Caterers who run production kitchens lose staff to one dull, heavy job: carrying full gastronorm pans between shelves, warm-holding ovens and racks. They need a floor-standing six-axis robot arm, complete with pedestal and pan gripper, that does this all day. A specialist maker will sell it through catering-equipment dealers. The dealers' fitters install and service it with hand tools, and must be able to fit other tools to it.

The pans stand directly on open shelves, with a short end flush with the front edge. Everything gets splashed with water and sauce and is wiped down daily, but not hosed. The arm bolts to a concrete floor. It takes its power and signals from a separate servo cabinet on 200 to 230 V three-phase, whose cables arrive along the floor. If power fails, the arm must stay where it is and keep hold of its pan. Routine service must not mean teaching the arm again.

| Need | Target or limit |
|---|---|
| Yearly volume | 300 |
| Load at the tool face, gripper included | 25 kg |
| Pan | GN 1/1 to EN 631 (530 × 325 mm), 65 mm deep, 10 kg full, up to 90 °C |
| Free space round a shelved pan | 50 mm each side, 80 mm above |
| Reach, upright axis to wrist centre | at least 1.6 m |
| Turning range on the floor | at least 300° |
| Half turn at full reach and load | at most 1.5 s |
| Floor bay, cable duct excepted | 1,000 × 850 mm |
| Mass without cabinet | at most 500 kg |
| Tool face | ISO 9409-1-50-4-M6 |
| Gripper exchange by one fitter | at most 15 min |
| Cost to make, without cabinet | about €25,000 |

**Design reasoning**

**A pan with no gap beneath it**

A fork would need space under the pan, and the shelf leaves none. Gripping the two short ends means reaching 530 mm to the back of the shelf. The two long rims, 325 mm apart, can be reached from the front, so two jaws clamp those.

Each jaw carries the rim on a 3 mm stainless ledge, with the jaw bar 8 mm above. The pan's middle lies about 450 mm from the flange axis, past the jaw tips at 428. The ledges therefore carry the rim near their tips, and the bars hold its near end down. Silicone cushions take the heat and the clamping force. Two hooks inside the near wall stop the pan from sliding off.

Inside the shelf the gripper is 400 mm wide, 37.5 mm more than the pan on each side. The wipers of the opened jaws reach 60.5 mm beyond it, but they stay in front of the shelf. Its box hangs below shelf level, only a few millimetres ahead of the shelf's edge. That works because the pans stand flush.

**What that pan asks of the joints**

The pan puts 100 N × 0.45 m = 45 N m on the wrist. A gripper of up to 12 kg at 0.1 m adds 12 N m, so the wrist must hold 57 N m.

At the shoulder, I estimate the lower arm at 20 kg, the elbow at 40, the forearm at 20 and the head at 5. With 25 kg at the flange, 1.87 m from the shoulder axis, they need 78 + 341 + 275 + 86 + 459 = 1,239 N m.

| Axis | Drive | Rated torque, rounded down |
|---|---|---|
| J1, turning | 8 N m × 124.4 × 0.8 | 790 N m |
| J2, shoulder | 14.3 × 129 × 0.8 | 1,475 N m |
| J3, elbow | 6.4 × 121 × 0.8, held to the reducer's rating | 600 N m |
| J4, forearm roll | 1.27 × 77.5 × 0.67 | 65 N m |
| J5, wrist bend | 1.27 × 85.3 × 0.67 | 72 N m |
| J6, tool | held to the reducer's rating | 33 N m |

J2 holds its load without a balancer. A spring balancer would allow a smaller motor, but it adds pivots and crevices to clean. J3 needs about 435 N m with the forearm level.

Links of 825 mm and √(875² + 150²) = 888 mm, on a shoulder 135 mm ahead of the upright axis, reach 1,848 mm.

**Turning fast without a loop of cable**

At full reach the arm and its load have an inertia of roughly 220 kg m² about J1, and I allow a quarter more for motor and gears. The peak of 2,350 N m then reaches 210°/s in 0.43 s, so half a turn takes about 1.3 s.

Cables looped round the outside would sweep the kitchen. J1 is therefore a hollow cycloidal reducer, driven through an 88-tooth gear round a fixed tube of 62 mm bore. The harness rises through that tube.

The reducer's own bearings carry the arm. I estimate 3,000 N m of tilting moment in a fast swing and 3,700 with J2 and J3 speeding up together, against 3,920 allowed.

**Iron below the shoulder, aluminium above**

Base and turret are ductile iron, where stiffness counts and mass costs hardly any torque. The lower arm is A356. In iron it would weigh some 33 kg more and use 130 of the 236 N m that J2 has in hand. At mid-length it is a closed box of about 116 × 158 mm with 10 mm walls, and J2's full peak of 3,900 N m gives about 20 MPa there.

At 300 a year, and with this cost aim, the large housings are sand castings. Die-casting tools of this size would not pay back. Cast walls carry draft, and most seats have 2 to 3 mm of stock for milling. Most round parts are turned, and brackets are laser-cut and, where needed, bent. J4, J5 and J6 use the same type of 400 W motor.

**A slim wrist that keeps its grease**

A motor set straight onto the J5 reducer would end 230 mm from the wrist's middle plane. Laid in the forearm and driving by belt, it lets the cover end at 140 mm. J6's motor does the same on the other side, through a shaft on the J5 axis and a pair of spiral mitre gears.

The forearm hangs on its own crossed roller bearing, 120 × 150 × 16 mm, so J4's strain wave unit only turns it. I estimate 950 N m at worst. The bearing's static limit is about 43 kN × 67.5 mm = 2,900 N m.

Radial lip seals run on hardened or stainless tracks at the turret's skirt, the J5 sleeve and the tool flange; three others run on C45, and the J4 motor's on its 42CrMo4 pinion. Left plain, C45 is too soft for J6's 20 mm shaft, which turns at up to 720°/s × 50 = 6,000 rpm, so its seal track is induction-hardened to 55 HRC and ground. The J4 pinion's 30 mm track, at up to 420°/s × 77.5 = 5,425 rpm, needs the same, which the model still lacks. FKM seals shut both sides of the head.

**Four wires to a tool that turns 540°**

A full cable would twist at J6. The gripper instead has its own board and needs only 24 V and a two-wire bus. Four fine wires pass through hollow liners in J5 and J6 to a slip ring in the tool flange. The larger harness crosses shoulder and elbow outside, in sleeves tied to brackets.

In a flange 17 mm long, the slip ring would stand 9 mm out of the face, and every tool would need a hollow centre. The flange is therefore 37 mm long: the extra 20 mm take in those 9, the 6 mm recess and 5 mm for the leads. Every load sits that much further out. With J6's axis level, the centre of 25 kg may lie only 0.09 m in front of the face, with about 3 N m allowed for the head's own weight.

**Covering a pedestal with the arm already on it**

A 250 mm square column stands on a 20 mm floor plate. Four anchors hold it on a 440 mm square. With the arm out over a corner, the opposite anchor sees about 3,700 / 0.62 = 6 kN, for which anchor type and concrete must still be specified. The top plate is faced after welding, so the arm's seat is true.

An all-stainless frame would cost more and gain nothing behind a cover. The frame is painted mild steel, and the 2 mm skin is 304. The skin is longer on the left, where the sockets and their cables need room. It slides on from the front past the standing arm, and an insert on the rear panel shuts its slot.

**When power fails or an axis overruns**

Every servo motor has a spring-applied brake. The jaws close by a Tr8×2 lead screw. Its lead angle is atan(2 / 7π) = 5.2°, so it holds while thread friction stays above about 0.09. That is a thin margin. The spindle must get a spring-applied brake; its room in the gripper's box and its current have to be worked out. The model that follows still lacks this brake, which holds up its release.

J1 has a dog and a bolt-on finger, which bends in an overrun and is then replaced. Whether it can absorb one at full speed, ½ × 275 × 3.67² = 1,850 J, must be worked out before release. J2 has a hardened pin between two cast lugs.

**Assembly and service**

1. The J1 gearing goes into the upturned turret, then the base.
2. The base is bolted to the anchored pedestal.
3. Shoulder drive, lower arm and elbow follow.
4. The J4 cartridge, forearm and wrist head are fitted.
5. The harness is laid, and the bench-built gripper goes on.
6. Covers and skin close everything.

Four M6 screws and one plug release the gripper. The encoder battery sits under its own cover behind the rear panel and is changed with the cabinet on.

**Check against the brief**

| Target | Verdict |
|---|---|
| 300 a year | The processes suit it; the suppliers' capacity must be confirmed |
| 25 kg | Met at J2 and J3 for holding at full reach, 1,239 of 1,475 N m and 435 of 600. Centred 0.25 m from the J4 and J5 axes, the load takes 61 N m and the head about 3, just within J4's 65 and within J5's 72. J6, its axis level, allows 0.13 m |
| Pan, 10 kg | Met for holding it level, 57 N m against J4's 65 and J5's 72; a tilted pan can overload any of the three wrist joints, so the controller keeps a gripped pan level |
| Pan at 90 °C | To be tested; the pan switch is rated to 100 °C |
| Space round the pan | Met: 37.5 mm beside, about 60 above, entering 14 mm high; the wider wipers stay in front of the shelf |
| Reach | Met, 1,848 mm |
| Turning range | Met, 340° |
| Half turn | To be tested; 1.3 s worked |
| Floor bay | Met, 875 × 766 mm over the screw heads |
| Mass | Met on estimate, about 420 kg |
| Tool face | Met: screws, dowel and recess fit, and the slip ring ends 5 mm below the recess's floor |
| Gripper exchange | To be tested |
| Holding without power | Not met for the pan until the spindle has its brake; then to be tested. For the arm, each motor's brake must be specified to hold its joint's load, which for J2 is 1,239 / 129 = 9.6 N m |
| Splash and wiping | To be tested |
| Service without new teaching | Met for a battery change, as the encoders stay powered; a new belt or motor needs its joint zeroed, and a way fine enough to keep the taught points has to be found |
| Cost | Not costed; sand castings, one type of wrist motor and the painted frame serve it, but quotes must settle it |
| Work all day | Not shown; the life of reducers, bearings and belts must be worked out for a real cycle |
| Hand tools | To be tested, with lifting gear for the arm |

Some limits are my own trade-offs:

- Speeding up J2 and J3 during a full-speed swing at full reach could put 4,100 to 4,700 N m on J1's bearings. The ramps of J2 and J3 make up to 4,700 − 3,000 = 1,700 N m of this. While J1 swings, the controller therefore runs them at a third of their acceleration, which leaves about 3,000 + 1,700 / 3 = 3,570 N m, at some cost in cycle time. This sum and the 3,700 N m above must be reworked with weighed masses before release; if either passes 3,920 N m, the ramps are softened further.
- J2's pin takes 3,900 / 0.168 = 23 kN at the drive's peak torque, and its seat in the cast arm must still be checked for that. It doesn't hold a full-speed run. J2's safety-rated limit therefore brakes early enough to stop it short of the pin; that braking, not the pin, has to be tested at full speed and load.
- J3 has no hard stop and relies on safety-rated limits.
- The gripper cannot take pans that hang by their rims on runners.

design.py (build123d, millimetres) builds the pieces and their assembly, and ends with product, the parts list, where each made piece names the folder of its shop programs. Its other words: bodies: what moves as one, the first standing still; joins: how the copies of a body hold; joints: a tree, each at 0 in the pose drawn; stops: copies that meet at the end of a range; couples: gears, screws, belts and cables; order: each copy with the way it comes from, and how far; show: about six seconds of the product at work; stands: false if it is held, hung or bolted down; mounted: what a wall, door or bench holds; carries: the load of its use; yearly: how many are made in a year; spec: the ratings, loads, sizes and flows of such a product; drives: what moves each axis; tools: tool points with their payload; harnesses: wires and cables with their ends, holds and runs, cut to length; tolerances: datums, sizes and fits that matter, by piece. Part 1 of 5:

FILE: design.py
"""Six-axis kitchen robot, 25 kg, on a stainless pedestal, with a gripper for GN 1/1 pans."""
import math
from bisect import bisect
from collections import defaultdict, namedtuple
from functools import cache
from itertools import accumulate

from build123d import *


# ---- Axes
MOUNT_Z = 410  # the arm's mounting face above the floor
SHOULDER_X, SHOULDER_Z = 135, 425
LOWER_ARM, ELBOW_OFFSET, FOREARM, WRIST = 825, 150, 875, 160
SWING, LEAN, RISE = 3, -55.5, 23.5  # turret about z, lower arm from upright, forearm above level

# ---- Shop practice
STOCK, DRAFT, BLEND, LEAD_IN = 3, 2, 8, 0.5  # machining stock on castings, their draft in degrees, blends of the wrist, chamfer of seats
BOND_GAP = 0.08  # play of the liners in their seats, which retaining compound fills
SLIP, TIGHT, BEARING_FIT = 0.04, 0.03, 0.01  # play of a pilot, interference of a press fit and of a bearing ring, on the diameter
PITCH = {3: 0.5, 4: 0.7, 5: 0.8, 6: 1, 8: 1.25, 10: 1.5, 12: 1.75, 16: 2}
FINE = {8: 1, 10: 1, 12: 1.5, 18: 1}  # threads of plugs, breather and pan switch
CLEAR = {3: 3.4, 4: 4.5, 5: 5.5, 6: 6.6, 8: 9, 10: 11, 12: 13.5, 16: 18}
SINK = {3: 6, 4: 8, 5: 10, 6: 11, 8: 14, 10: 18, 12: 20, 16: 32}
WASHER, WASHER_T = {8: 15, 10: 18}, 1.6  # ISO 7092
SHEET, SKIN, BRACKET_T, STAY_T, GASKET_T, GASKET_SET = 1.5, 2, 3, 5, 1, 0.85
J1_BUNDLE, TURRET_BUNDLE, ARM_BUNDLE, J3_BUNDLE, WRIST_BUNDLE, TOOL_BUNDLE, BATTERY_BUNDLE = 23.5, 32.5, 37.5, 9.5, 11.5, 2, 5  # the harness, across


def polar(r, angle):
    return r * math.cos(math.radians(angle)), r * math.sin(math.radians(angle))


def ring_of(pcd, count, start=0):
    return [polar(pcd / 2, start + 360 * k / count) for k in range(count)]


def corners(w, h, x=0, y=0):
    return [(x + i * w / 2, y + j * h / 2) for i, j in ((-1, -1), (1, -1), (1, 1), (-1, 1))]


# ---- Bought drives
Servo = namedtuple("Servo", "flange length pilot pilot_h shaft shaft_l key centre pcd screw sockets")  # centre: thread in the shaft's end; sockets: mouth, way out, diameter
SERVO_J1 = Servo(130, 235, 110, 5, 22, 53, 6, 8, 145, 8, (((85, -24, -175), (0, 0, 1), 27), ((85, 24, -175), (0, 0, 1), 20)))
SERVO_J2 = Servo(130, 265, 110, 5, 22, 53, 6, 8, 145, 8, (((85, 18, -188), (0, 1, 0), 27), ((85, 18, -221), (0, 1, 0), 20)))
SERVO_J3 = Servo(110, 185, 95, 5, 19, 45, 6, 6, 130, 8, (((75, -18, -102), (0, -1, 0), 27), ((75, -18, -138), (0, -1, 0), 20)))
SERVO_WRIST = Servo(60, 125, 50, 3, 14, 30, 5, 5, 70, 5, (((0, -11, -129), (0, 0, -1), 18), ((0, 12, -129), (0, 0, -1), 14)))
# flange: its two faces, and length: the case's end, all measured from the output face
Cycloid = namedtuple("Cycloid", "output body od flange length pcd count screw bore bolts")
RV_J1 = Cycloid(180, 208, 252, (20, 40), 70, 232, 12, 10, 97, {12: ring_of(140, 9, 20)})
RV_J2 = Cycloid(226, 236, 280, (34, 58), 96, 258, 16, 10, 42,
                {8: [polar(100, group + 12.5 * (k - 2.5)) for group in (0, 120, 240) for k in range(6)],
                 10: [polar(82, group + side) for group in (0, 120, 240) for side in (-8, 8)]})
RV_J3 = Cycloid(158, 170, 204, (46, 62), 88, 187, 12, 8, 36,
                {8: [polar(70, 13.5 * k) for k in range(-3, 4)] + [polar(61 if k % 2 else 70, side * (72 + 13.5 * k)) for side in (1, -1) for k in range(5)]})
# depth, out_z and in_z: case end, output face and input end, measured from the flange's seat
Wave = namedtuple("Wave", "od flange pcd screw body depth out_z in_z bore shaft output out_pcd out_count out_screw input in_pcd in_screw")
WAVE_J4 = Wave(147, 11, 132, 5, 115, 32, 25, 39, 36, 44, 97, 72, 12, 5, 54, 45, 4)
WAVE_J5 = Wave(115, 9, 104, 4, 90, 24, 24, 30, 29, 35, 76, 56, 12, 4, 42, 35.5, 3)
WAVE_J6 = Wave(95, 8, 84, 3, 74, 25, 19, 31, 21, 26, 56, 45, 8, 4, 34, 27.5, 3)
WAVE_SCREWS = 8
J1_MODULE, J1_PINION, J1_WHEEL = 2, 26, 88
J4_MODULE, J4_PINION, J4_WHEEL = 1, 40, 62
J1_CENTRES, J4_CENTRES = J1_MODULE * (J1_PINION + J1_WHEEL) / 2, J4_MODULE * (J4_PINION + J4_WHEEL) / 2
BACKLASH, KEY_PLAY = 0.05, 0.3  # a gear, in modules; over a key
GEAR_JOURNAL, PINION_JOURNAL, GEAR_RECESS, J4_WHEEL_W = 80 + BEARING_FIT, 20 + BEARING_FIT, 124, 10
GEAR_BEARING_SEAT = 100.025  # 100 H7, drawn with the mean play of the outer ring that slides into it
INPUT_END, DRAW_BOLT = -20.4, 100  # a cycloidal reducer's input gear: its end, from the output face, and the length of its bolt
MITRE_MODULE, MITRE_TEETH, MITRE_FACE, MITRE_BACK, MITRE_BORE, MITRE_HUB, MITRE_SCREW_Z = 2, 28, 9, 44, 18, 27, 38
MITRE_SPIRAL, MITRE_SHIM = 35, 0.5
BELT_PITCH, BELT_W, BELT_LAND, BELT_BACK = 5, 9, 0.57, 1.17  # HTD 5M
MOTOR_TEETH, DRIVEN_TEETH, BELT_TEETH = {"J5": 30, "J6": 34}, 32, {"J5": 129, "J6": 165}
BELT_Y, PULLEY_FACE, GROOVE_W, GROOVE_DEPTH, GROOVE_TIP = 113, 11, 3.4, 2.2, 0.45

# ---- Pedestal
PED_LEFT, PED_RIGHT, PED_DEPTH, PED_H, PED_R = -595, 280, 760, 480, 40
PED_HOLE = 406
PED_SLOT, SLOT_WAY, SLOT_SHORT, SEAM_GAP = 414, 72, 120, 0.3  # the skin slides off past the arm, and an insert shuts its slot
SILL_W, SILL_L, SILL_LAP = 30, 250, 6
CUTOUT_X, CUTOUT_W, CUTOUT_H = 45, 125, 90
DUCT_W, DUCT_H, DUCT_L = 70, 55, 300
FLOOR_W, FLOOR_T, COLUMN_W, COLUMN_WALL, TOP_W, TOP_T, GUSSET_T = 520, 20, 250, 10, 400, 23.5, 10
WELD_STOCK, TOP_LEDGE, DRAIN_AT = 1.5, 15, (150, 40)  # the top plate is faced after welding, between two clamping ledges; the base drains outside the column
FLOOR_D, COLUMN_H = PED_DEPTH - 2 * SKIN, MOUNT_Z - TOP_T - FLOOR_T
ANCHORS = corners(440, 440)  # beside the toes of the gussets
SKIN_SCREWS_X = (-160, 200)
TAB_L, TAB_W, TAB_T = 30, 60, 6
TAB_SPOTS = [(PED_LEFT + SKIN + TAB_L / 2, z) for z in (80, 400)]
TOP_TABS = [(x, PED_H - SKIN - TAB_L / 2) for x in (-400, -140)]  # they prop the hood's rear edge

# ---- Base and turret, z from the mounting face
FOOT, FOOT_T, FOOT_BOLTS = 343, 22, corners(300, 300)
FOOT_DOWELS = [(0, -188), (0, 188)]
BASE_R, BASE_H, BASE_SEAT_Z, BASE_DECK_Z = 199, 113, 70, 52
BOX_X, BOX_W, BOX_H = -300, 260, 64  # connector box
BOX_SCREWS, BOX_PLATE_T = corners(242, 36), 5
Socket = namedtuple("Socket", "y insert screws poles")  # bulkhead housings to EN 175301-801, sizes 16B and 10B
SOCKETS, SOCKET_H = {"power": Socket(-52, 81, corners(103, 32), 37), "signal": Socket(62, 59, corners(83, 32), 42)}, 34
EARTH_AT, BASE_POST = (10, 0), (-184, 24)
BATTERY_X, BATTERY_WAY, BATTERY_WAY_D, BATTERY_SCREWS, BATTERY_FLANGE = -249, (41, 0), 18, [(-41, 0), (64, 0)], (116, 50, 6)
RING_OD, RING_H, RING_SPIGOT, RING_PILOT, RING_SCREWS = 384, 15, 336, 4, ring_of(368, 18)
SKIRT_D, SKIRT_SLEEVE, SKIRT_SEAL = 275, 280, 320
J1_STOP, DOG_HALF, DOG_T, DOG_R = 171, 3.5, 12, 139  # the first two in degrees
DOG_SCREWS = [polar(RV_J1.pcd / 2, k * 180 / RV_J1.count) for k in (-3, -1, 1, 3)]
FINGER_Y, FINGER_Z, FINGER_TIP, FINGER_ROOT, FINGER_T = 186, 85.5, 128, 34, 19  # J1's end stop
FINGER_BAR, FINGER_SCREWS, FINGER_WINDOW, STOP_PAD = (120, 28, 25), [(-48, 0), (48, 0)], 66, (13, 18, 4)
OUTLET_WAY, OUTLET_R, OUTLET_Z, OUTLET_FALL, OUTLET_L = 80, 82, 60.5, 8, 118  # J1's grease outlet: bearing, inner end, slope and length
J2_LUGS, ZERO_LUG = (192, 269), (-172, -86, 140)
TUBE_OD, TUBE_ID, TUBE_FLANGE, TUBE_TOP, TUBE_SCREWS = 70, 62, 108, 194, ring_of(94, 4, 45)
TUBE_SEAL_Z, GUIDE_BORE = 177, 56
TURRET_R, TURRET_LOW, TURRET_TOP, DRUM_R = 186, 130, 190, 152
SKIRT_Z = BASE_SEAT_Z + RV_J1.flange[1]
J1_GEAR_Z, J1_GEAR_W, J1_MOTOR_Z, J1_GEAR_SCREWS = 149, 14, 200, ring_of(112, 6)  # the screws' heads pass beside the gear's bearing
UPRIGHT_Y, UPRIGHT_BACK, UPRIGHT_WALL, DRUM_Y, DRUM_BACK, J2_OUT_Y, J2_MOTOR_Y = -48, 34, 11, -126, 6, -142, 20
KNEE, ROOF_SLOPE, ROOF_L = (-113, 300), 57, 154  # the upright is a closed box, and the harness leaves it through its sloping roof
ROOF = [KNEE, tuple(Vector(KNEE) + polar(ROOF_L, ROOF_SLOPE))[:2]]
UPRIGHT = [(KNEE[0], 176), *ROOF, (SHOULDER_X, SHOULDER_Z), (262, 345), (212, 236), (150, 180)]
GLAND_AT, GLAND_D, HANGER_AT, HANGER_RISE, HANGER_BEND = (92, -19), 34, (24, -21), 42, 68  # on the roof, from the knee
HATCH_X, HATCH_Z, HATCH_W, HATCH_H = -12, 246, 136, 92
HATCH_Y, HATCH_SCREWS = UPRIGHT_Y - 6, corners(HATCH_W - 14, HATCH_H - 14)
LUG_X, LUG_Y, LUG_Z, LUG_W, LUG_H = 113, -180, 152, 52, 32
PAIR = [(0, -12), (0, 12)]  # the two screws of a cable bracket
POST_T, POST_H, POST_FOOT, POST_SADDLE = 3, 37, 9, 17
REAR_POST_AT, GUARD_TURN, GUARD_BEND = (-122, 104), 130, 125
SPARE_PAD = (-160, -24, 196)  # two painted screws shut its threads, which take a clamp for a tool cable

# ---- Lower arm: x from J2 to J3. Rows: x, outer face, inner face, half width
ARM_ROWS = [(-140, -226, -138, 140), (60, -260, -140, 129), (130, -292, -152, 114), (200, -303, -172, 102), (300, -304, -186, 89),
            (480, -304, -188, 76), (620, -303, -172, 75), (690, -296, -150, 78), (760, -252, -126, 85), (LOWER_ARM + 94, -194, -114, 94)]
ARM_FULLNESS, ARM_WALL = 7, 10
SHOULDER_FLOOR, ELBOW_FLOOR, J3_OUT_Y = -160, -150, -134
ARM_PADS_X, ARM_PAD_Y, ARM_PAD_HOLES = (211, 614), -307, [(0, -22), (0, 22)]
BRIDGE_X, BRIDGE_Y, BRIDGE_RISE, BRIDGE_SCREWS = (120, 720), -204, 40, [(0, -36), (0, 36)]
ELBOW_PLUG = (28, 0)
J2_PIN_AT, J2_PIN_D, J2_PIN_L, J2_PIN_DEPTH, BUFFER_D = polar(168, -24.5), 20, 60, 36, 28

# ---- Elbow: x along the forearm from J3
ELBOW_R, ELBOW_Y, J3_MOTOR_Y, ELBOW_HALF, ELBOW_WALL = 112, -98, 76, 92, 7
SEAM_AT, SEAM_SLOPE, SEAM_HALF, ELBOW_FULLNESS = (-39, 143), 55, 132, 3.5
CAP_ROWS = [(0, -SEAM_HALF, SEAM_HALF, ELBOW_HALF), (34, -118, 110, 88), (76, -90, 76, 76), (94, -58, 44, 58), (101, -36, 18, 36)]  # height, from, to, half width
CAP_SCREWS, CAP_SEAT = corners(110, 164) + [(-123, 0), (123, 0)], 10
PLATE_X, NOSE_X, J4_SEAT_X, NOSE_END, HUB_END, TUBE_END = 165, 202, 229, 278, 292, 432
PLATE_D, PLATE_WEB, NOSE_D, NOSE_SEAT_X, NOSE_SCREWS = 182, 14, 178, 262, ring_of(165, 6)
HUB_D, HUB_SCREWS, FOREARM_D, WRIST_SCREWS = 154, ring_of(136, 6, 30), 121, ring_of(70, 8, 22.5)
HUB_TRACK, HUB_PILOT, HUB_DOWEL, WRIST_DOWEL, NECK_BORE = 130, 106, (68, 0), (0, 32), 40
DOWEL_POSITION = 0.025  # the zone in which the forearm's dowel holes lie
ROLL_BEARING, ROLL_BEARING_X, ROLL_CAP_X, ROLL_CAP_SEAT, ROLL_CAP_SCREWS = (120, 150, 16), 253, 267, 273, ring_of(160, 12, 15)  # crossed rollers
HUB_X, HUB_WEB, HUB_SPIGOT, ROLL_SEAL, LINER_SEAT, TUBE_WEB = 265, 11, 100, (145, 7), 32, 18
CHIN_HOLES = [(-12, 26, 48), (42, 26, 24)]  # y, z, diameter
TIE_BAR_X, TIE_BAR_Z = -6, ELBOW_OFFSET - 15

# ---- Wrist: x along the forearm from J3, on the roll axis
OVAL_X, OVAL_REAR, OVAL_NOSE, OVAL_SIDE = 505, 68, 72, 1500  # rear centre and the three radii
WRIST_HALF, FORK_HALF, CHEEK_Y, THROAT_X, THROAT_D, WRIST_RIM, WRIST_WALL = 100, 56, 66, 692, 80, 12, 7
NECK_X = TUBE_END + 22
COVER_H, COVER_LIP, COVER_SLOPE, COVER_WALL, COVER_POSTS = 39, 8, 17, 4, [(692, -44), (692, 44)]
MOTOR_X = {"J5": FOREARM - 245, "J6": FOREARM - 330}
MOTOR_PLATE_T, MOTOR_PLATE_SCREWS = 5, corners(40, 88)
WRIST_POST_X, WRIST_POST_Y = 780, -90
LINERS = {"J4": (30, 2, 125), "J5": (20, 3, 106), "J6": (10, 3, 122.5)}  # outside diameter, wall, length
J5_LINER_Y, J6_LINER_X, WIRE_ELBOW_X = -16, 11, 22.5
LINER_BEARING, SLIP_RING, SLIP_RING_FLANGE, SLIP_RING_SCREWS = (10, 15, 4), (12.5, 15), (27.5, 1.5), ring_of(22, 2, 90)
HEAD_R, HEAD_HALF, HEAD_END, HEAD_BORE, HEAD_WEB_Y = 56, 54, 107, 66, -41
J5_OUT_Y = -(CHEEK_Y + WAVE_J5.flange - WAVE_J5.out_z)
SLEEVE_SCREWS, CHEEK_BORE, CHEEK_SCREWS = ring_of(76, 6), 100, ring_of(108, 6)
SLEEVE_TRACK, SLEEVE_FLANGE_Y, FACE_SEAL = 85, 63, (81, 89, 3)  # J5's two seals
BLACK_RING_D, BLACK_RING_H = 104, 31
FLANGE_D, FLANGE_RECESS, FLANGE_SCREWS, FLANGE_DOWEL = 63, 31.5, ring_of(50, 4, 45), (25, 0)  # ISO 9409-1-50-4-M6
SLIP_RING_X, TOOL_SCREW_X = 134, 132  # seats of the slip ring and of the tool flange's own screws, from the J5 axis

# ---- Gripper: from the flange face, x along the jaws, z up
ADAPTER_D, ADAPTER_NECK, ADAPTER_H, DECK_HOLE_X, DECK_DOWELS = 100, 64, 26, 11, ring_of(50, 2)
DECK_PIN = (6, 0.02, 0.05)  # the diamond pin: diameter, interference of its shank, play over its lands
ADAPTER_SPIGOT, ADAPTER_SCREWS, FLANGE_O_RING = 4.8, [(6, -26), (6, 26)], (28, 1.5)
WELLS, WELL_D, WELL_SET = [(x, y) for x, y in FLANGE_SCREWS if x > 0], 16, 2.4  # tubes through the box, for the two flange screws over it
DECK_T, DECK_REAR, PRONG_TIP, PRONG_W = 10, -8, 340, 44
DECK_Z = -ADAPTER_H - DECK_T
CASE_L, CASE_HALF, CASE_LOW, CASE_R, CASE_END = 175, 200, -142, 15, 150
CASE_SCREWS_Y, BACK_PLATE_H, BACK_SCREWS_Y = (-100, 100), 30, (-135, -60, 60, 135)
PAN_W, OVERTRAVEL, JAW_STROKE = 325, 2.5, 23  # EN 631, GN 1/1; each jaw meets the rim this far before its inner stop
JAW_ROOT, JAW_TIP, JAW_W, JAW_H, JAW_SCREWS_X, JAW_DOWELS_X = 116, 428, 20, 22, (134, 152), (122, 164)
PADS_X, PAD_L, PAD_H, LEDGE_T, LEDGE_REACH = (220, 315, 405), 36, 8, 3, 8
CUSHION_T, WIPER_T = 3, 2
HOOKS_Y, HOOK_SCREW_X, HOOK_X, HOOK_LOW, HOOK_W = (-70, 70), 158, 196, -76, 40  # they hang inside the pan's near wall
RAILS_X, RAIL_Y, RAIL_L, CARRIAGE_Y, CARRIAGE_H = (27, 95), 146.5, 90, 135, 24  # size 15 rails
CARRIAGE_L, STOP_D = 57, 6
STOP_PINS = [(RAILS_X[1] + 13, CARRIAGE_Y + s * (CARRIAGE_L + STOP_D) / 2 + JAW_STROKE * (s > 0)) for s in (-1, 1)]
SLIDER_Z, SLIDER_W, SLIDER_T = DECK_Z - CARRIAGE_H, 70, 24
SPINDLE_X, SPINDLE_Z, STEPPER_L = 58, SLIDER_Z - SLIDER_T / 2, 48  # NEMA 17
SWITCH_H, SWITCHES = 6, {"CLOSED": -108, "OPEN": 132}  # on within 4.5 of the inner stop and 1.5 of the outer one
PAN_SWITCH_X, PAN_SWITCH_Z, PAN_SWITCH_D, PAN_SWITCH_L = 188, -98, 18, 50
SWITCH_NETS = (*SWITCHES, "PAN")
DRIVER_AT, DRIVER_SIZE, BATTERY_SIZE, BOARD_T, STANDOFF = (118, 0), (56, 96), (56, 36), 1.6, 8


# ---- Work planes: the normal points out of the face
def up(z, x=0, y=0):
    return Plane((x, y, z), (1, 0, 0), (0, 0, 1))


def down(z, x=0, y=0):
    return Plane((x, y, z), (1, 0, 0), (0, 0, -1))


def near(y, x=0, z=0):
    return Plane((x, y, z), (1, 0, 0), (0, -1, 0))


def far(y, x=0, z=0):
    return Plane((x, y, z), (1, 0, 0), (0, 1, 0))


def front(x, y=0, z=0):
    return Plane((x, y, z), (0, 1, 0), (1, 0, 0))


def back(x, y=0, z=0):
    return Plane((x, y, z), (0, 1, 0), (-1, 0, 0))


def swung(plane, angle):
    return Plane(plane.location * Rot(0, 0, angle))


def radial(r, z, angle, about=Plane.XY):
    return Plane(about.location * Rot(0, 0, angle) * front(r, 0, z).location)


# ---- Shapes
def outline(points, radius=0):
    """A polygon with rounded corners; a third number is that corner's own radius."""
    face = Face(Wire.make_polygon([(*p[:2], 0) for p in points]))
    face = face if face.normal_at().Z > 0 else Face(Wire.make_polygon([(*p[:2], 0) for p in points[::-1]]))
    for p in points:
        if r := (p[2] if len(p) > 2 else radius):
            face = face.fillet_2d(r, [face.vertices().sort_by_distance((*p[:2], 0))[0]])
    return face


def disc(d, x=0, y=0):
    return Face(Wire.make_circle(d / 2, up(0, x, y)))


def teardrop(x0, r0, x1, r1):
    """Two circles on the x axis and their tangents."""
    a = math.degrees(math.acos((r0 - r1) / (x1 - x0)))
    p, q = (Vector(x0, 0) + polar(r0, s * a) for s in (1, -1))
    u, v = (Vector(x1, 0) + polar(r1, s * a) for s in (1, -1))
    return Face(Wire([Edge.make_three_point_arc(p, (x0 - r0, 0), q), Edge.make_line(q, v), Edge.make_three_point_arc(v, (x1 + r1, 0), u), Edge.make_line(u, p)]))


def prism(face, plane, height):
    return Solid.extrude(plane * face, plane.z_dir * height)


def drafted(face, plane, height, angle=DRAFT):
    return plane * Solid.extrude_taper(face, (0, 0, height), angle)


def layered(plane, *levels):
    """A ruled loft through (height, face) levels."""
    return plane * Solid.make_loft([Pos(0, 0, h) * face.outer_wire() for h, face in levels], ruled=True)


def spun(profile, plane=Plane.XY):
    """A profile of (radius, height) revolved about the plane's normal."""
    return plane * Solid.revolve(Face(Wire.make_polygon([(r, 0, z) for r, z in profile])), 360, Axis.Z)


def rod(d, plane, height):
    return Solid.make_cylinder(d / 2, height, plane)


def boss(d, plane, height):
    """A cast boss, d across at its crowned top."""
    slope = math.tan(math.radians(DRAFT))
    return spun([(0, 0), (d / 2 + height * slope, 0), (d / 2, height), (0, height + d / 2 * slope)], plane)


def ridged(solid, *planes):
    """Ends a solid at each plane in a low roof, for draft on both sides of a parting along the plane's x."""
    fall = 400 * math.tan(math.radians(1.2))
    return solid.cut(*[plane * prism(outline([(0, 0), (400, -fall), (400, 99), (-400, 99), (-400, -fall)]), front(-600), 1200) for plane in planes])


def horn(plane):
    """A cast finger for a cable tie."""
    return spun([(0, 0), (5, 0), (5, 24), (7, 27), (7, 30), (0, 30)], plane)


def section(x, y0, y1, half, n, slope=math.tan(math.radians(DRAFT))):
    """A full ellipse across X, y0 to y1 wide and 2 x half high, drafted from z = 0. n: 2 is an ellipse, 7 nearly square."""
    y, wide, edges = (y0 + y1) / 2, (y1 - y0) / 2, []
    for high in (half, -half):
        lean = min(slope * half, 0.6 * wide)
        turns = [k * math.pi / 400 for k in range(401)]
        rise = [abs(math.sin(t)) ** (2 / n) if 0 < k < 400 else 0 for k, t in enumerate(turns)]
        fine = [(x, y + (wide - lean * r) * math.copysign(abs(math.cos(t)) ** (2 / n), math.cos(t)), high * r) for t, r in zip(turns, rise)]
        run = [0, *accumulate(math.dist(a, b) for a, b in zip(fine, fine[1:]))]
        spots = [(bisect(run, s := run[-1] * k / 12) - 1, s) for k in range(1, 12)]
        points = [Vector(fine[0]), *(Vector(fine[i]) + (Vector(fine[i + 1]) - Vector(fine[i])) * ((s - run[i]) / (run[i + 1] - run[i])) for i, s in spots), Vector(fine[-1])]
        ways = [Vector(0, -lean, way * high).normalized() * (run[-1] / 12) for way in (1, -1)]
        edges.append(Edge.make_spline(points, ways, parameters=list(range(13)), scale=False))
    return Wire(edges)


def flowing(rows, n, count):
    """A smooth solid along X through rows (x, y0, y1, half height), resampled at even steps so that it never overshoots."""
    steps = [math.hypot(b[0] - a[0], max(abs(v - u) for u, v in zip(a[1:], b[1:]))) for a, b in zip(rows, rows[1:])]
    rates = [[(v - u) / h for u, v in zip(a, b)] for a, b, h in zip(rows, rows[1:], steps)]
    slopes = [rates[0], *([2 * p * q / (p + q) if p * q > 0 else 0 for p, q in zip(a, b)] for a, b in zip(rates, rates[1:])), rates[-1]]
    wires = []
    for i in range(count):
        s, k = i * sum(steps) / (count - 1), 0
        while k < len(steps) - 1 and s > steps[k]:
            s, k = s - steps[k], k + 1
        t, h = s / steps[k], steps[k]
        wires.append(section(*[(1 + 2 * t) * (1 - t) ** 2 * a + t * (1 - t) ** 2 * h * p + t * t * (3 - 2 * t) * b + t * t * (t - 1) * h * q
                               for a, b, p, q in zip(rows[k], rows[k + 1], slopes[k], slopes[k + 1])], n))
    return Solid.make_loft(wires)


def join(*solids):
    for solid in solids:
        add(solid)


def remove(*solids):
    for solid in solids:
        add(solid, mode=Mode.SUBTRACT)


# ---- Features. Each one is noted under its piece's folder, where the piece's programs find it.
Cut = namedtuple("Cut", "kind plane spots d depth was floor pitch face point runout", defaults=[None] * 4 + [2])  # floor: the stock on it, where the pocket is cast; runout: pitches drilled beyond a thread
CUTS, TURNED, BLANKS = defaultdict(list), {}, {}
CENTRE = [(0, 0)]
POINT, JIG_POINT = math.tan(math.radians(20)), math.tan(math.radians(31))  # the mill's 140 degree drills, and the drill press's 118


def bore(plane, d, depth, was=0, spots=CENTRE, floor=None):
    """A round pocket; was: the opening that is there before."""
    return Cut("bore", plane, spots, d, depth, was, floor)


def seat(plane, d, depth, was=0):
    """An H7 bore with a lead-in."""
    return Cut("seat", plane, CENTRE, d, depth, was)


def land(plane, d, was=0, stock=2 * STOCK, spots=CENTRE):
    """A round face, cut down to the plane."""
    return Cut("land", plane.offset(stock), spots, d, stock, was)


def spigot(plane, d, height, was, floor=None):
    """A round journal that is left standing; was: the diameter that is cleared round it."""
    return Cut("spigot", plane, CENTRE, d, height, was, floor)


def flat(plane, w, h, stock=2 * STOCK):
    """An open rectangular face, cut down to the plane."""
    return Cut("flat", plane.offset(stock), CENTRE, (w, h), stock, 0)


def drill(plane, spots, d, depth):
    return Cut("drill", plane, spots, d, depth, 0)


def ream(plane, spots, d, depth):
    return Cut("ream", plane, spots, d, depth, 0)


def sink(plane, spots, m, depth, washer=False):
    """Counterbores for screws of size m, whose heads or washers bear on the plane."""
    return Cut("sink", plane.offset(depth), spots, WASHER[m] + 0.5 if washer else SINK[m], depth, 0)


def tap(plane, spots, m, depth):
    return Cut("tap", plane, spots, m, depth, 0, pitch=PITCH[m])


def bottom_tap(plane, spots, m, depth):
    """A blind thread in a thin flange, drilled no deeper than the tap needs."""
    return tap(plane, spots, m, depth)._replace(runout=1.5)


def port(plane, m, depth, spots=CENTRE):
    """A fine thread for a plug."""
    return Cut("tap", plane, spots, m, depth, 0, pitch=FINE[m])


def zero_mark(plane):
    """A drilled spot. Two of them face each other across a joint at its zero, which finds the motor's turn after a lost count."""
    return drill(plane.offset(0.02), CENTRE, 3, 1.5)._replace(point=JIG_POINT)


def slot(plane, d, length, depth):
    """A round-ended slot, along the plane's y."""
    return Cut("slot", plane, CENTRE, d, depth, length)


def ring_groove(plane, inner, outer, depth):
    return Cut("groove", plane, CENTRE, outer, depth, inner)


def profile(plane, face, depth, was):
    """An outline that is left standing; was: the diameter that is cleared round it."""
    return Cut("profile", plane, CENTRE, 0, depth, was, face=face)


def cutter(cut):
    if cut.kind == "flat":
        return prism(outline(corners(*cut.d)), down(0), cut.depth)
    if cut.kind == "slot":
        return prism(teardrop((cut.d - cut.was) / 2, cut.d / 2, (cut.was - cut.d) / 2, cut.d / 2), swung(down(0), 90), cut.depth)
    if cut.kind == "profile":
        return prism(Face(disc(cut.was).outer_wire(), [cut.face.outer_wire()]), up(-cut.depth), cut.depth)
    r, z = cut.d / 2, -cut.depth
    if cut.kind == "groove":
        return spun(steps((cut.d, z, 0), (cut.was, 0, z)))
    if cut.kind == "spigot":
        return spun([(r - LEAD_IN, 0), (cut.was / 2, 0), (cut.was / 2, z), (r, z), (r, -LEAD_IN)])
    wall = [(r + LEAD_IN, 0), (r, -LEAD_IN), (r, z)] if cut.kind == "seat" else [(r, 0), (r, z)]
    if cut.kind in ("tap", "ream"):
        core, more = ((cut.d - cut.pitch) / 2, cut.runout * cut.pitch) if cut.kind == "tap" else (r - 0.1, 1)
        return spun([(0, 0), *wall, (core, z), (core, z - more), (0, z - more - core * (cut.point or POINT))])
    return spun([(0, 0), *wall, (0, z - r * (cut.point or POINT) * (cut.kind == "drill"))])


def machine(folder, *cuts):
    CUTS[folder] += cuts
    add([cut.plane.location * Pos(*spot) * tool for cut in cuts for tool in [cutter(cut)] for spot in cut.spots], mode=Mode.SUBTRACT)


def steps(*runs):
    """(diameter, from, to) runs as profile points."""
    return [(d / 2, z) for d, z0, z1 in runs for z in (z0, z1)]


def broken(outside, inside=None, edge=LEAD_IN):
    """The closed profile of a turned piece, with its square outer corners chamfered."""
    loop = outside + (inside or [(0, outside[0][1]), (0, outside[-1][1])])[::-1]
    points = []
    for a, b, c in zip(loop[-1:] + loop, loop, loop[1:] + loop[:1]):
        u, v = Vector(b) - Vector(a), Vector(c) - Vector(b)
        if b[0] and u.normalized().cross(v.normalized()).Z > 0.99 and min(u.length, v.length) > 2.2 * edge:
            points += [tuple(Vector(b) - u.normalized() * edge)[:2], tuple(Vector(b) + v.normalized() * edge)[:2]]
        else:
            points.append(b)
    return points


def turn(folder, outside, inside=None):
    TURNED[folder] = broken(outside, inside)
    add(spun(TURNED[folder]))


def plate(folder, face, t, *holes):
    """A flat blank; holes: (spots, diameter)."""
    for spots, d in holes:
        face = face.cut(*[disc(d, *spot) for spot in spots]).face()
    BLANKS[folder] = (face, t, [])
    extrude(face, amount=t, dir=(0, 0, 1))


def bend_length(angle, r, t):
    return math.radians(abs(angle)) * (r + k_factor(r, t) * t)


def k_factor(r, t):
    return 0.38 if r <= t else 0.43 if r <= 3 * t else 0.5


def folded(folder, face, t, bends, *holes):
    """A blank that is bent across x. bends: (x where the bend starts, angle, inner radius), from left to right; the left end stays flat."""
    for spots, d in holes:
        face = face.cut(*[disc(d, *spot) for spot in spots]).face()
    BLANKS[folder] = (face, t, bends)
    box = face.bounding_box()
    strip = lambda x0, x1: (face & outline(corners(x1 - x0, box.size.Y + 2, (x0 + x1) / 2, box.center().Y))).faces()
    at, x0 = Location(), box.min.X - 1
    for x, angle, r in bends:
        join(*[at * prism(f, Plane.XY, t) for f in strip(x0, x)])
        x0 = x + bend_length(angle, r, t)
        pivot = Vector(x, 0, t + r if angle > 0 else -r)
        for zone in (f.bounding_box() for f in strip(x, x0)):
            edge = front(x) * outline(corners(zone.size.Y, t, zone.center().Y, t / 2))
            add(at * Solid.revolve(edge, abs(angle), Axis(pivot, (0, -angle, 0))))
        at = at * Pos(pivot) * Rot(0, -angle, 0) * Pos(-pivot) * Pos(x - x0, 0, 0)
    join(*[at * prism(f, Plane.XY, t) for f in strip(x0, box.max.X + 1)])


# ---- Castings: the skin with its stock, the rooms that cores leave, and the machined piece
# The pattern maker's small fillets in inside corners are left out
def motor_screws(servo):
    return ring_of(servo.pcd, 4, 45)


def case_screws(unit):
    return ring_of(unit.pcd, unit.count, 180 / unit.count)


def wave_screws(unit):
    return ring_of(unit.pcd, WAVE_SCREWS, 180 / WAVE_SCREWS)


BOX_FACE = back(BOX_X, 0, BOX_H / 2)
# Old grease leaves here. J1's has passed down through the reducer, and follows a groove in the output's seat and a drilling in the deck
J1_OUTLET = Plane(Rot(0, 0, OUTLET_WAY) * Pos(OUTLET_R, 0, OUTLET_Z) * Rot(0, OUTLET_FALL, 0) * front(OUTLET_L).location)
J2_OUTLET = far(DRUM_BACK, SHOULDER_X + 120, SHOULDER_Z)
FINGER_FACE = far(FINGER_Y, 0, FINGER_Z)
BATTERY_FACE = Plane(Pos(BATTERY_X, BOX_W / 2 + 2, -STOCK) * Rot(DRAFT, 0, 0) * far(0, 0, BOX_H / 2 + 1).location)
DOG_Z = BASE_SEAT_Z + RV_J1.flange[0] - DOG_T


@cache
def base_skin():
    top = BASE_H + STOCK
    with BuildPart() as skin:
        add(spun([(0, -STOCK), (BASE_R + 2.5, -STOCK), (BASE_R, 68), (183, top), (RING_SPIGOT / 2 - STOCK, top), (162, 71), (156, 65), (104, 65),
                  (100, BASE_SEAT_Z + 5 + STOCK), (0, BASE_SEAT_Z + 5 + STOCK)], swung(Plane.XY, 10)))
        add(drafted(outline(corners(FOOT, FOOT), 20), up(-STOCK), FOOT_T + STOCK + 2))
        add(drafted(outline(corners(160, BOX_W + 4, BOX_X + 75), 8), up(-STOCK), BOX_H + STOCK))  # connector box
        add([Solid.make_cone(14.5, 12.5, top - 60, up(60, *spot)) for spot in RING_SCREWS])
        add(drafted(outline(corners(FINGER_BAR[0] + 4, 24, 0, FINGER_Y - 9), 6), up(60), 38))  # seat of the stop finger
    return skin.part


@cache
def base_rooms():
    with BuildPart() as room:
        add(spun([(0, -STOCK), (174, -STOCK), (174, 12), (188, 22), (188, 45), (180, 53), (100, 53), (96, BASE_DECK_Z - STOCK),
                  (TUBE_OD / 2 - STOCK, BASE_DECK_Z - STOCK), (TUBE_OD / 2 - STOCK - 2, 100), (0, 100)], swung(Plane.XY, 33)))
        add(prism(outline(corners(BOX_W - 36, BOX_H - 16), 8), front(BOX_X - 10, 0, BOX_H / 2), 185))
        remove(rod(14, up(6, *BASE_POST), BOX_H - 10), horn(front(*BASE_POST, BOX_H / 2)))  # the harness is tied to this post
        remove(Rot(0, 0, OUTLET_WAY) * prism(outline([(88, 56), (88, 49.5), (195, 33), (195, 56)]), near(11), 22))  # rib round the grease outlet
    return [room.part]


def make_base():
    with BuildPart() as base:
        add(base_skin())
        remove(*base_rooms())
        machine("base",
                flat(down(0, -50), 520, 410),
                land(down(BASE_DECK_Z), 170, 60, STOCK),
                seat(swung(down(BASE_DECK_Z), 25), TUBE_OD, 27, 60),
                drill(down(BASE_DECK_Z), RV_J1.bolts[12], CLEAR[12], 27),
                tap(down(BASE_DECK_Z), TUBE_SCREWS, 5, 13),
                drill(down(0), FOOT_BOLTS, CLEAR[16], FOOT_T + 3),
                ream(down(0), FOOT_DOWELS, 10, 11),
                land(up(BASE_H), 400, 326, STOCK),
                seat(up(BASE_H), RING_SPIGOT, 6, 326),
                land(up(BASE_SEAT_Z + 5), 210, 60, STOCK),
                seat(up(BASE_SEAT_Z + 5), RV_J1.output, 5, 66),
                slot(swung(up(BASE_SEAT_Z, *polar(OUTLET_R - 25, OUTLET_WAY)), OUTLET_WAY - 90), 10, 60, 4),
                drill(up(BASE_SEAT_Z - 4), [polar(OUTLET_R, OUTLET_WAY)], 8, BASE_SEAT_Z - 3 - OUTLET_Z),
                tap(up(BASE_H), RING_SCREWS, 6, 13),
                bore(up(FOOT_T + 54), 28, 54, 16, FOOT_BOLTS),
                flat(BOX_FACE, BOX_W + 10, BOX_H + 10),
                tap(BOX_FACE, BOX_SCREWS, 5, 12),
                tap(BATTERY_FACE, board_holes(BATTERY_SIZE), 3, 8),
                tap(BATTERY_FACE, BATTERY_SCREWS, 4, 10),
                drill(BATTERY_FACE, [BATTERY_WAY], BATTERY_WAY_D, 21),
                flat(FINGER_FACE, 150, FINGER_BAR[2] + 2, 13.5),
                slot(swung(FINGER_FACE, 90), FINGER_T + 1, FINGER_WINDOW, 28),
                tap(FINGER_FACE, FINGER_SCREWS, 12, 21),
                *[drill(J1_OUTLET.offset(-start), CENTRE, d, end - start)._replace(point=JIG_POINT) for d, start, end in ((9, -2, OUTLET_L / 2), (8, OUTLET_L / 2, OUTLET_L))],
                port(J1_OUTLET.offset(2), 10, 13))
    return base.part


J1_MOTOR_FACE, J2_MOTOR_FACE = up(J1_MOTOR_Z, 0, J1_CENTRES), far(J2_MOTOR_Y, SHOULDER_X, SHOULDER_Z)
J2_SEAT = near(J2_OUT_Y + RV_J2.flange[1], SHOULDER_X, SHOULDER_Z)
HATCH_FACE, HATCH_WINDOW = near(HATCH_Y, HATCH_X, HATCH_Z), corners(HATCH_W - 28, HATCH_H - 22, 0, -2)
ROOF_FACE = Plane(Pos(KNEE[0], 0, KNEE[1]) * Rot(0, -ROOF_SLOPE, 0) * Rot(DRAFT, 0, 0))
GLAND_FACE, HANGER_FACE = (Plane(ROOF_FACE.location * Pos(*at)) for at in (GLAND_AT, HANGER_AT))
LUG_TOP, LUG_ROOT, PAD_TOP = LUG_Z + LUG_H / 2 + 5, -100, TURRET_TOP + 11


def on_draft(x, root_y, z, out, angle):
    """A plane on the drafted top of a pad that is z high at root_y, out along y from there."""
    return Plane(Pos(x, root_y, z) * Rot(-math.copysign(DRAFT, out), 0, 0) * Pos(0, out) * Rot(0, 0, angle))


POST_FACES = [on_draft(-LUG_X, LUG_ROOT, LUG_TOP, -62, -90), on_draft(REAR_POST_AT[0], 0, PAD_TOP, REAR_POST_AT[1], 50)]
STAY_FACE, SPARE_FACE = on_draft(LUG_X, LUG_ROOT, LUG_TOP, -68, -90), on_draft(SPARE_PAD[0], 0, SPARE_PAD[2], SPARE_PAD[1], 0)
TURRET_PLUGS = [up(TURRET_TOP + 8, 78, 50), up(SHOULDER_Z + DRUM_R + 6, SHOULDER_X, -34)]  # grease for J1 and J2


@cache
def turret_skin():
    with BuildPart() as skin:
        add(ridged(rod(SKIRT_D + 2 * STOCK, up(SKIRT_Z - 8), 30), down(SKIRT_Z - 5)))
        add(ridged(spun([(0, TURRET_LOW - 8), (TURRET_R, TURRET_LOW - 8), (TURRET_R, 146), (TURRET_R - 5, 150), (TURRET_R - 5, 164), (TURRET_R - 8, 168), (TURRET_R - 8, TURRET_TOP - 8),
                         (TURRET_R - 20, TURRET_TOP + 4), (0, TURRET_TOP + 4)]), down(TURRET_LOW - 6), up(TURRET_TOP + 1)))
        add(spun([(0, -J2_MOTOR_Y - STOCK), (92, -J2_MOTOR_Y - STOCK), (98, -8), (DRUM_R - 4, -3), (DRUM_R + 2, 0), (DRUM_R - 2, -DRUM_Y + STOCK), (0, -DRUM_Y + STOCK)],
                 near(0, SHOULDER_X, SHOULDER_Z)))
        add(drafted(outline(UPRIGHT, 10), near(0), -UPRIGHT_Y - 18))
        add(drafted(outline(UPRIGHT[:4] + [(78, 300), (78, 176)], 10), near(0), -UPRIGHT_Y))
        add(drafted(outline([(132, 180), (198, 242), (240, 338), (259, 338), (210, 238), (148, 180)], 3), near(0), 62))  # front rib
        dish = spun([(0, DRUM_BACK), (100, DRUM_BACK), (DRUM_R, UPRIGHT_BACK + 1), (0, UPRIGHT_BACK + 1)], far(0, SHOULDER_X, SHOULDER_Z))
        add(drafted(outline([(x, -z) for x, z in UPRIGHT], 10), far(0), UPRIGHT_BACK) - dish)  # the rear wall runs down to the J2 motor's boss
        add(layered(far(UPRIGHT_BACK - 2, 0, 222), (0, outline(corners(100, 84), 12)), (14.5, outline(corners(44, 54), 8))))  # swells round the cable guide
        add(drafted(outline(corners(HATCH_W + 12, HATCH_H + 26, 0, -7), 6), near(0, HATCH_X, HATCH_Z), -HATCH_Y))
        for angle in J2_LUGS:  # J2's end stops
            add(drafted(outline(corners(34, 26), 6), swung(near(0, *tuple(Vector(SHOULDER_X, SHOULDER_Z) + polar(DRUM_R + 9, angle))[:2]), angle), -DRUM_Y - 2))
        add(drafted(outline(corners(16, 20), 3), near(ZERO_LUG[1] + 46, *ZERO_LUG[::2]), 46))
        for x in (-LUG_X, LUG_X):  # transport lugs
            add(drafted(outline(corners(LUG_W + 6, LUG_H + 6), 6), near(LUG_ROOT, x, LUG_Z + 2), LUG_ROOT - LUG_Y + 2))
        add(drafted(outline(corners(140, 62), 8), far(0, 0, J1_MOTOR_Z - 22), J1_CENTRES + 62))  # J1 motor pad
        add(drafted(outline(corners(40, 24), 6), near(0, SHOULDER_X, SHOULDER_Z + DRUM_R - 2), 56))
        add(drafted(outline(corners(34, 24), 5), far(0, 78, TURRET_TOP - 1), 66))
        add(drafted(outline(corners(54, 30), 8), far(0, REAR_POST_AT[0] + 2, TURRET_TOP - 4), 124))
        add(drafted(outline(corners(22, 20), 3), near(0, SPARE_PAD[0], SPARE_PAD[2] - 10), -2 * SPARE_PAD[1]))
    return skin.part


@cache
def turret_rooms():
    r1, r2 = RV_J1.body / 2 - STOCK, RV_J2.body / 2 - STOCK
    with BuildPart() as swing:
        add(spun([(0, 80), (r1, 84), (r1, 161), (r1 - 5, 166), (32, 166), (32, 215), (0, 215)]))
        way_out = [(-101, 199), (-101, 297), (-38.5, 393), (-21, 393), (0, 338), (50, 288)]
        room = way_out + [(110, 266), (196, 266), (186, 240), (142, 199)]
        join(drafted(outline(room, 5), near(0), 19), drafted(outline([(x, -z) for x, z in room], 5), far(0), UPRIGHT_BACK - UPRIGHT_WALL))
        add(drafted(outline(way_out + [(66, 280), (66, 199)], 5), near(0), -UPRIGHT_Y - UPRIGHT_WALL))
        join(prism(outline(HATCH_WINDOW, 16), near(-10, HATCH_X, HATCH_Z), 50), rod(GLAND_D, GLAND_FACE.offset(-14), 18))
        join(spun([(0, TURRET_TOP), (39, TURRET_TOP), (39, 241), (22, 258), (0, 258)]), rod(56, up(J1_GEAR_Z - 2, 0, J1_CENTRES), 46))
    with BuildPart() as shoulder:
        add(spun([(0, -50), (50, -50), (52, -J2_MOTOR_Y - STOCK), (52, 4), (86, 4), (94, 10), (130, 12), (138, 20), (138, 44), (r2, 56), (r2, -J2_SEAT.origin.Y + STOCK),
                  (RV_J2.od / 2 - 2, -J2_SEAT.origin.Y + STOCK), (RV_J2.od / 2 - 2, -DRUM_Y + STOCK), (RV_J2.od / 2 - 4, 165), (0, 165)], near(0, SHOULDER_X, SHOULDER_Z)))
    with BuildPart() as groove:  # lightens the disc
        revolve(Plane.XZ.rotated((0, 0, 107)) * outline([(150, 100), (150, 140), (134, 146), (134, 174), (166, 174), (170, 100)]), Axis.Z, 326)
    return [swing.part, shoulder.part, groove.part]

def make_turret():
    drum = near(DRUM_Y, SHOULDER_X, SHOULDER_Z)
    with BuildPart() as turret:
        add(turret_skin())
        remove(*turret_rooms())
        machine("turret",
                land(down(SKIRT_Z), SKIRT_D + 10, 196),
                spigot(down(SKIRT_Z), SKIRT_D, TURRET_LOW - SKIRT_Z, 2 * TURRET_R + 6, 7),
                seat(down(SKIRT_Z), RV_J1.body, 32, 200),
                seat(down(166), GEAR_BEARING_SEAT, TUBE_SEAL_Z - 166, 62),  # deeper than the ring, which the centre gear's shoulder places
                seat(down(TUBE_SEAL_Z), 85, 8, 62),
                bore(down(TUBE_SEAL_Z + 8), TUBE_OD + 2, 7, 62),
                tap(down(SKIRT_Z), case_screws(RV_J1), RV_J1.screw, 19),
                land(drum, 2 * DRUM_R + 2, 270, STOCK),
                bore(drum, RV_J2.od + 2, J2_SEAT.origin.Y - DRUM_Y, 226, floor=STOCK),
                seat(J2_SEAT, RV_J2.body, 30, 226),
                tap(J2_SEAT, case_screws(RV_J2), RV_J2.screw, 20),
                *[cut for x in (-LUG_X, LUG_X) for cut in (flat(near(LUG_Y, x, LUG_Z), LUG_W + 8, LUG_H + 12, STOCK), tap(near(LUG_Y, x, LUG_Z - 2), [(-13, 0), (13, 0)], 10, 16))],
                land(J2_MOTOR_FACE, 196, 100, STOCK),
                seat(J2_MOTOR_FACE, SERVO_J2.pilot, 7, 102),
                tap(J2_MOTOR_FACE, motor_screws(SERVO_J2), 8, 16),
                tap(HATCH_FACE, HATCH_SCREWS, 4, 9),
                tap(HANGER_FACE, PAIR, 5, UPRIGHT_WALL + 3),
                flat(J1_MOTOR_FACE, 144, SERVO_J1.flange + 4, 10),
                seat(J1_MOTOR_FACE, SERVO_J1.pilot, 7),
                bore(J1_MOTOR_FACE.offset(-7), 62, J1_MOTOR_Z - J1_GEAR_Z - 2, floor=4),
                tap(J1_MOTOR_FACE, motor_screws(SERVO_J1), 8, 16),
                flat(TURRET_PLUGS[1], 48, 72),
                port(TURRET_PLUGS[1], 10, 24),
                port(down(166, *tuple(TURRET_PLUGS[0].origin)[:2]), 10, 37),
                port(J2_OUTLET.offset(1), 10, 22),
                zero_mark(near(ZERO_LUG[1], *ZERO_LUG[::2])),
                zero_mark(front(SHOULDER_X + DRUM_R - 1.7, DRUM_Y + 6, SHOULDER_Z)),
                *[tap(face, PAIR, 5, 11) for face in (*POST_FACES, STAY_FACE, SPARE_FACE)])
    return turret.part


@cache
def lower_arm_skin():
    fractions = (0.12, 0.2, 0.3, 0.4, 0.5, 0.6, 0.7, 0.8, 0.87, 0.93, 0.97, 0.99, 1)
    barrel = lambda row, way: [(row[0] + way * row[3] * (1 - math.sqrt(1 - f * f)), row[1], row[2], row[3] * f) for f in fractions]
    with BuildPart() as skin:
        add(flowing(barrel(ARM_ROWS[0], 1) + ARM_ROWS[1:-1] + barrel(ARM_ROWS[-1], -1)[::-1], ARM_FULLNESS, 44))
        add(ridged(rod(272, swung(near(-120), 40), 60), far(DRUM_Y + 1)))
        add(drafted(outline(corners(64, 46, J2_PIN_AT[0] - 2, 23 - DRUM_Y - 1), 10), down(0), 26 - J2_PIN_AT[1]))  # carries the stop pin
        add(ridged(spun([(0, 96), (97, 96), (97, 118), (90, 124), (90, 160), (0, 160)], swung(near(0, LOWER_ARM), 140)), far(ELBOW_Y, LOWER_ARM)))
        for x in ARM_PADS_X:
            add(ridged(layered(swung(near(-296, x), 90), (0, teardrop(-22, 19, 22, 19)), (15, teardrop(-22, 10, 22, 10))), near(ARM_PAD_Y - STOCK, x)))
    return skin.part


@cache
def lower_arm_rooms():
    with BuildPart() as room:
        add(spun([(0, 0), (110, 0), (115, 5), (126, 52), (128, 175), (0, 180)], swung(near(SHOULDER_FLOOR + 1), 25)))
        add(layered(near(-200), (0, teardrop(10, 104, 126, 54)), (125, teardrop(10, 116, 128, 64))))
        add(spun([(0, -3), (50, -3), (53, 0), (79, 0), (80, 3), (83, 42), (85, 185), (0, 188)], swung(near(ELBOW_FLOOR - 2, LOWER_ARM), 155)))
        add(layered(near(ELBOW_FLOOR + 1, LOWER_ARM), *[(h, (disc(154 + h) & outline([(-20 + h, 0), polar(99, 148 - h), polar(99, 212 + h)])).face()) for h in (0, 4)]))  # the bolts' land ends here
        add(layered(near(-168), (0, teardrop(746, 49, LOWER_ARM - 6, 72)), (157, teardrop(738, 56, LOWER_ARM - 6, 78))))
        add(flowing([(x, y0 + ARM_WALL + 12 * (x in (130, 760)), y1 - ARM_WALL - 34 * (x in (130, 760)), half - ARM_WALL - {130: 14, 760: 30}.get(x, 0)) for x, y0, y1, half in ARM_ROWS[2:-1]], 4, 16))
        add(ridged(room.part, near(-322, LOWER_ARM / 2)), mode=Mode.REPLACE)  # the ends of the prints
        for group in (0, 120, 240):  # lands of the bolt groups
            remove(prism(outline([polar(113, -39), polar(122, 0), polar(113, 39), polar(88, 38), polar(70, 14), polar(70, -14), polar(88, -38)], 5), swung(near(SHOULDER_FLOOR + 2), group), 4))
        for x in BRIDGE_X:
            remove(*[Solid.make_cone(13, 9, 60, near(BRIDGE_Y + 60, x, z)) for _, z in BRIDGE_SCREWS])
    return [room.part, *[ridged(rod(d, swung(far(y + STOCK, x), 20), 90), far(-60, x)) for d, x, y in ((RV_J2.output - 2 * STOCK, 0, J2_OUT_Y), (RV_J3.body - STOCK, LOWER_ARM, J3_OUT_Y + 5))]]


def make_lower_arm():
    with BuildPart() as arm:
        add(lower_arm_skin())
        remove(*lower_arm_rooms())
        machine("lower_arm",
                land(far(DRUM_Y - 4), 280, 214),
                flat(far(DRUM_Y - 4, J2_PIN_AT[0] - 2, -48), 68, 100),
                ream(far(DRUM_Y - 4, *J2_PIN_AT), CENTRE, J2_PIN_D, J2_PIN_DEPTH)._replace(point=JIG_POINT),
                bore(far(DRUM_Y - 4), RV_J2.body + 6, 7, 214),
                seat(far(J2_OUT_Y + 5), RV_J2.output, 5),
                *[drill(far(J2_OUT_Y), spots, CLEAR[m], 20) for m, spots in RV_J2.bolts.items()],
                land(far(ELBOW_Y - 4, LOWER_ARM), 204, 140, 7),
                bore(far(ELBOW_Y - 4, LOWER_ARM), RV_J3.body + 3, 27, floor=STOCK),
                seat(far(J3_OUT_Y + 5, LOWER_ARM), RV_J3.output, 5),
                drill(far(J3_OUT_Y, LOWER_ARM), RV_J3.bolts[8], CLEAR[8], 18),
                port(far(J3_OUT_Y, LOWER_ARM), 8, 18, [ELBOW_PLUG]),
                drill(near(ELBOW_FLOOR + 1, LOWER_ARM), CENTRE, 8, 1),
                sink(near(ELBOW_FLOOR + 2, LOWER_ARM), [ELBOW_PLUG], 10, 3, washer=True),
                zero_mark(down(-136, 0, DRUM_Y - 9)),
                zero_mark(up(97, LOWER_ARM, ELBOW_Y - 10)),
                *[sink(near(SHOULDER_FLOOR), spots, m, 3, washer=True) for m, spots in RV_J2.bolts.items()],
                sink(near(ELBOW_FLOOR, LOWER_ARM), RV_J3.bolts[8], 8, 3, washer=True),
                *[cut for x in ARM_PADS_X for cut in (flat(near(ARM_PAD_Y, x), 40, 84, STOCK), tap(near(ARM_PAD_Y, x), ARM_PAD_HOLES, 8, 18))],
                *[tap(near(BRIDGE_Y, x), BRIDGE_SCREWS, 8, 14) for x in BRIDGE_X])
    return arm.part


SEAM = Plane((SEAM_AT[0], 0, SEAM_AT[1]), (polar(1, SEAM_SLOPE)[0], 0, polar(1, SEAM_SLOPE)[1]), (polar(1, SEAM_SLOPE + 90)[0], 0, polar(1, SEAM_SLOPE + 90)[1]))
ELBOW_FACE, J3_SEAT, J3_MOTOR_FACE = front(PLATE_X, 0, ELBOW_OFFSET), near(J3_OUT_Y + RV_J3.flange[1]), far(J3_MOTOR_Y)
ELBOW_RIB = Plane(Pos(102, -71.5, 218.5) * Rot(52, 0, 0) * Rot(0, 6, 0))  # a flat rib along the housing's shoulder
VENT_FACE, J3_OUTLET = up(251, 103), down(-ELBOW_R, 0, -44)


def cushion(u0, u1, half, inset=0, n=ELBOW_FULLNESS):
    """The elbow's cross-section, lying flat."""
    return Face(Plane((0, 0, 0), (0, 0, 1), (0, 1, 0)) * section(0, u0 + inset, u1 - inset, half - inset, n))


def elbow_body(inset, start, end):
    neck = Plane((end, 0, ELBOW_OFFSET), (0, 0, 1), (-1, 0, 0))
    return Solid.make_loft([(Pos(start, 0, 0) * (SEAM * cushion(*CAP_ROWS[0][1:], inset))).outer_wire(), (neck * cushion(-ELBOW_HALF - 2, ELBOW_HALF + 1, ELBOW_HALF, inset, 2.2)).outer_wire()])


CHIN = [(30, -92), (PLATE_X + 5, -10), (PLATE_X + 5, 110), (30, 110)]


@cache
def elbow_housing_skin():
    with BuildPart() as skin:
        add(ridged(elbow_body(0, -6, PLATE_X + 4.5), SEAM.offset(4), swung(front(PLATE_X + 4), 90)))
        add(spun([(0, -J3_MOTOR_Y - STOCK), (80, -J3_MOTOR_Y - STOCK), (ELBOW_R - 2, -26), (ELBOW_R + 2, 0), (ELBOW_R - 1, -ELBOW_Y + STOCK), (0, -ELBOW_Y + STOCK)], swung(near(0), -30)))
        add(drafted(outline(CHIN, 12), near(0), 50))
        add(drafted(outline([(x, -z) for x, z in CHIN], 12), far(0), 66))
        add(drafted(outline(corners(44, 44), 7), near(-30, 128, 90), 60))  # pad for a tool-cable clamp
        add(drafted(outline(corners(30, 26), 6), swung(near(0, *polar(ELBOW_R, 218)), 38), -ELBOW_Y - 4))
        add(boss(26, VENT_FACE.offset(-12), 14))
        add(layered(ELBOW_RIB, (-5, outline(corners(122, 36), 10)), (3, outline(corners(106, 20), 3))))
    return skin.part


@cache
def elbow_housing_rooms():
    r = RV_J3.body / 2 - STOCK
    with BuildPart() as room:
        add(elbow_body(ELBOW_WALL, 20, PLATE_X - 20))
        add(spun([(0, -56), (82, -56), (ELBOW_R - 10, -24), (ELBOW_R - 7, 0), (ELBOW_R - 8, 40), (0, 40)], swung(near(0), -30)))
        add(prism(outline([(40, -74), (PLATE_X - 10, -6), (PLATE_X - 10, 55), (PLATE_X - 24, 58), (PLATE_X - 24, 104), (40, 104)], 4), near(58), 100))
        add(prism(cushion(*CAP_ROWS[0][1:], 18), SEAM.offset(-22), 27))
        add(rod(144, ELBOW_FACE.offset(-30), 40))
        add(prism(outline(corners(66, 66, 0, -J4_CENTRES), 8), ELBOW_FACE.offset(-40), 50))
        remove(rod(2 * ELBOW_R - 2, near(-36), 70), rod(70, far(-40), 110), rod(156, far(56), 30), rod(12, far(-ELBOW_HALF, TIE_BAR_X, TIE_BAR_Z), 2 * ELBOW_HALF), horn(back(TIE_BAR_X, 0, TIE_BAR_Z)))
    with BuildPart() as gear_room:  # the reducer's bolt ring is cast full up to its risers, and the flange's recess is milled from it
        add(spun([(0, -110), (42, -110), (44, -J3_MOTOR_Y - STOCK), (44, -68), (27, -64), (27, 44), (r, 44), (r, -ELBOW_Y + STOCK), (r - 2, 135), (0, 135)], near(0)))
    return [room.part, gear_room.part]


def make_elbow_housing():
    with BuildPart() as housing:
        add(elbow_housing_skin())
        remove(*elbow_housing_rooms())
        machine("elbow_housing",
                land(near(ELBOW_Y), 2 * ELBOW_R + 4, 160, STOCK),
                bore(near(ELBOW_Y), RV_J3.od + 2, J3_SEAT.origin.Y - ELBOW_Y, 160),
                seat(J3_SEAT, RV_J3.body, 27, 160),
                tap(J3_SEAT, case_screws(RV_J3), RV_J3.screw, 21),
                port(J3_OUTLET.offset(1), 10, 33),
                zero_mark(back(0.7 - ELBOW_R, ELBOW_Y + 6)),
                land(J3_MOTOR_FACE, 164, 84, 12),
                seat(J3_MOTOR_FACE, SERVO_J3.pilot, 7, 86),
                tap(J3_MOTOR_FACE, motor_screws(SERVO_J3), 8, 24),
                flat(front(PLATE_X, 0, 115), 200, 280),
                seat(ELBOW_FACE, 150, 5, 140),
                tap(ELBOW_FACE, NOSE_SCREWS, 6, 16),
                *[bore(front(PLATE_X, y, z), d, 14) for y, z, d in CHIN_HOLES],
                land(VENT_FACE, 30, 0, STOCK),
                port(VENT_FACE, 12, 18),
                flat(SEAM, 2 * SEAM_HALF + 10, 2 * ELBOW_HALF + 10, STOCK + 1),
                tap(SEAM, CAP_SCREWS, 5, 12))
    return housing.part


CAP_LEVELS = [(-2, -SEAM_HALF - 0.8, SEAM_HALF + 1.3, ELBOW_HALF + 0.2)] + CAP_ROWS[1:]
CAP_NOTCHES = [swung(up(0, x, y), math.copysign(90, y) if y else 180 * (x < 0)) for x, y in CAP_SCREWS]


def scallop(plane, r):
    """A cast notch for a screw's head, open toward the plane's x."""
    return layered(plane, (0, teardrop(0, r, 20, r + 3)), (100, teardrop(0, r + 2, 20, r + 5)))


@cache
def elbow_cover_skin():
    with BuildPart() as skin:
        add(layered(Plane.XY, *[(h, cushion(*row)) for h, *row in CAP_LEVELS]))
        remove([scallop(plane.offset(CAP_SEAT + 2), 6) for plane in CAP_NOTCHES])
    return skin.part


@cache
def elbow_cover_rooms():
    with BuildPart() as room:
        add(layered(Plane.XY, (-22, cushion(*CAP_ROWS[0][1:], 9)), *[(h - drop, cushion(*row, inset)) for (h, *row), drop, inset in zip(CAP_LEVELS, (0.5, 0, 2, 4, 5), (7, 6, 5, 3, 1))]))
        remove([scallop(plane.offset(-2), 10.5) for plane in CAP_NOTCHES])
    return [room.part]
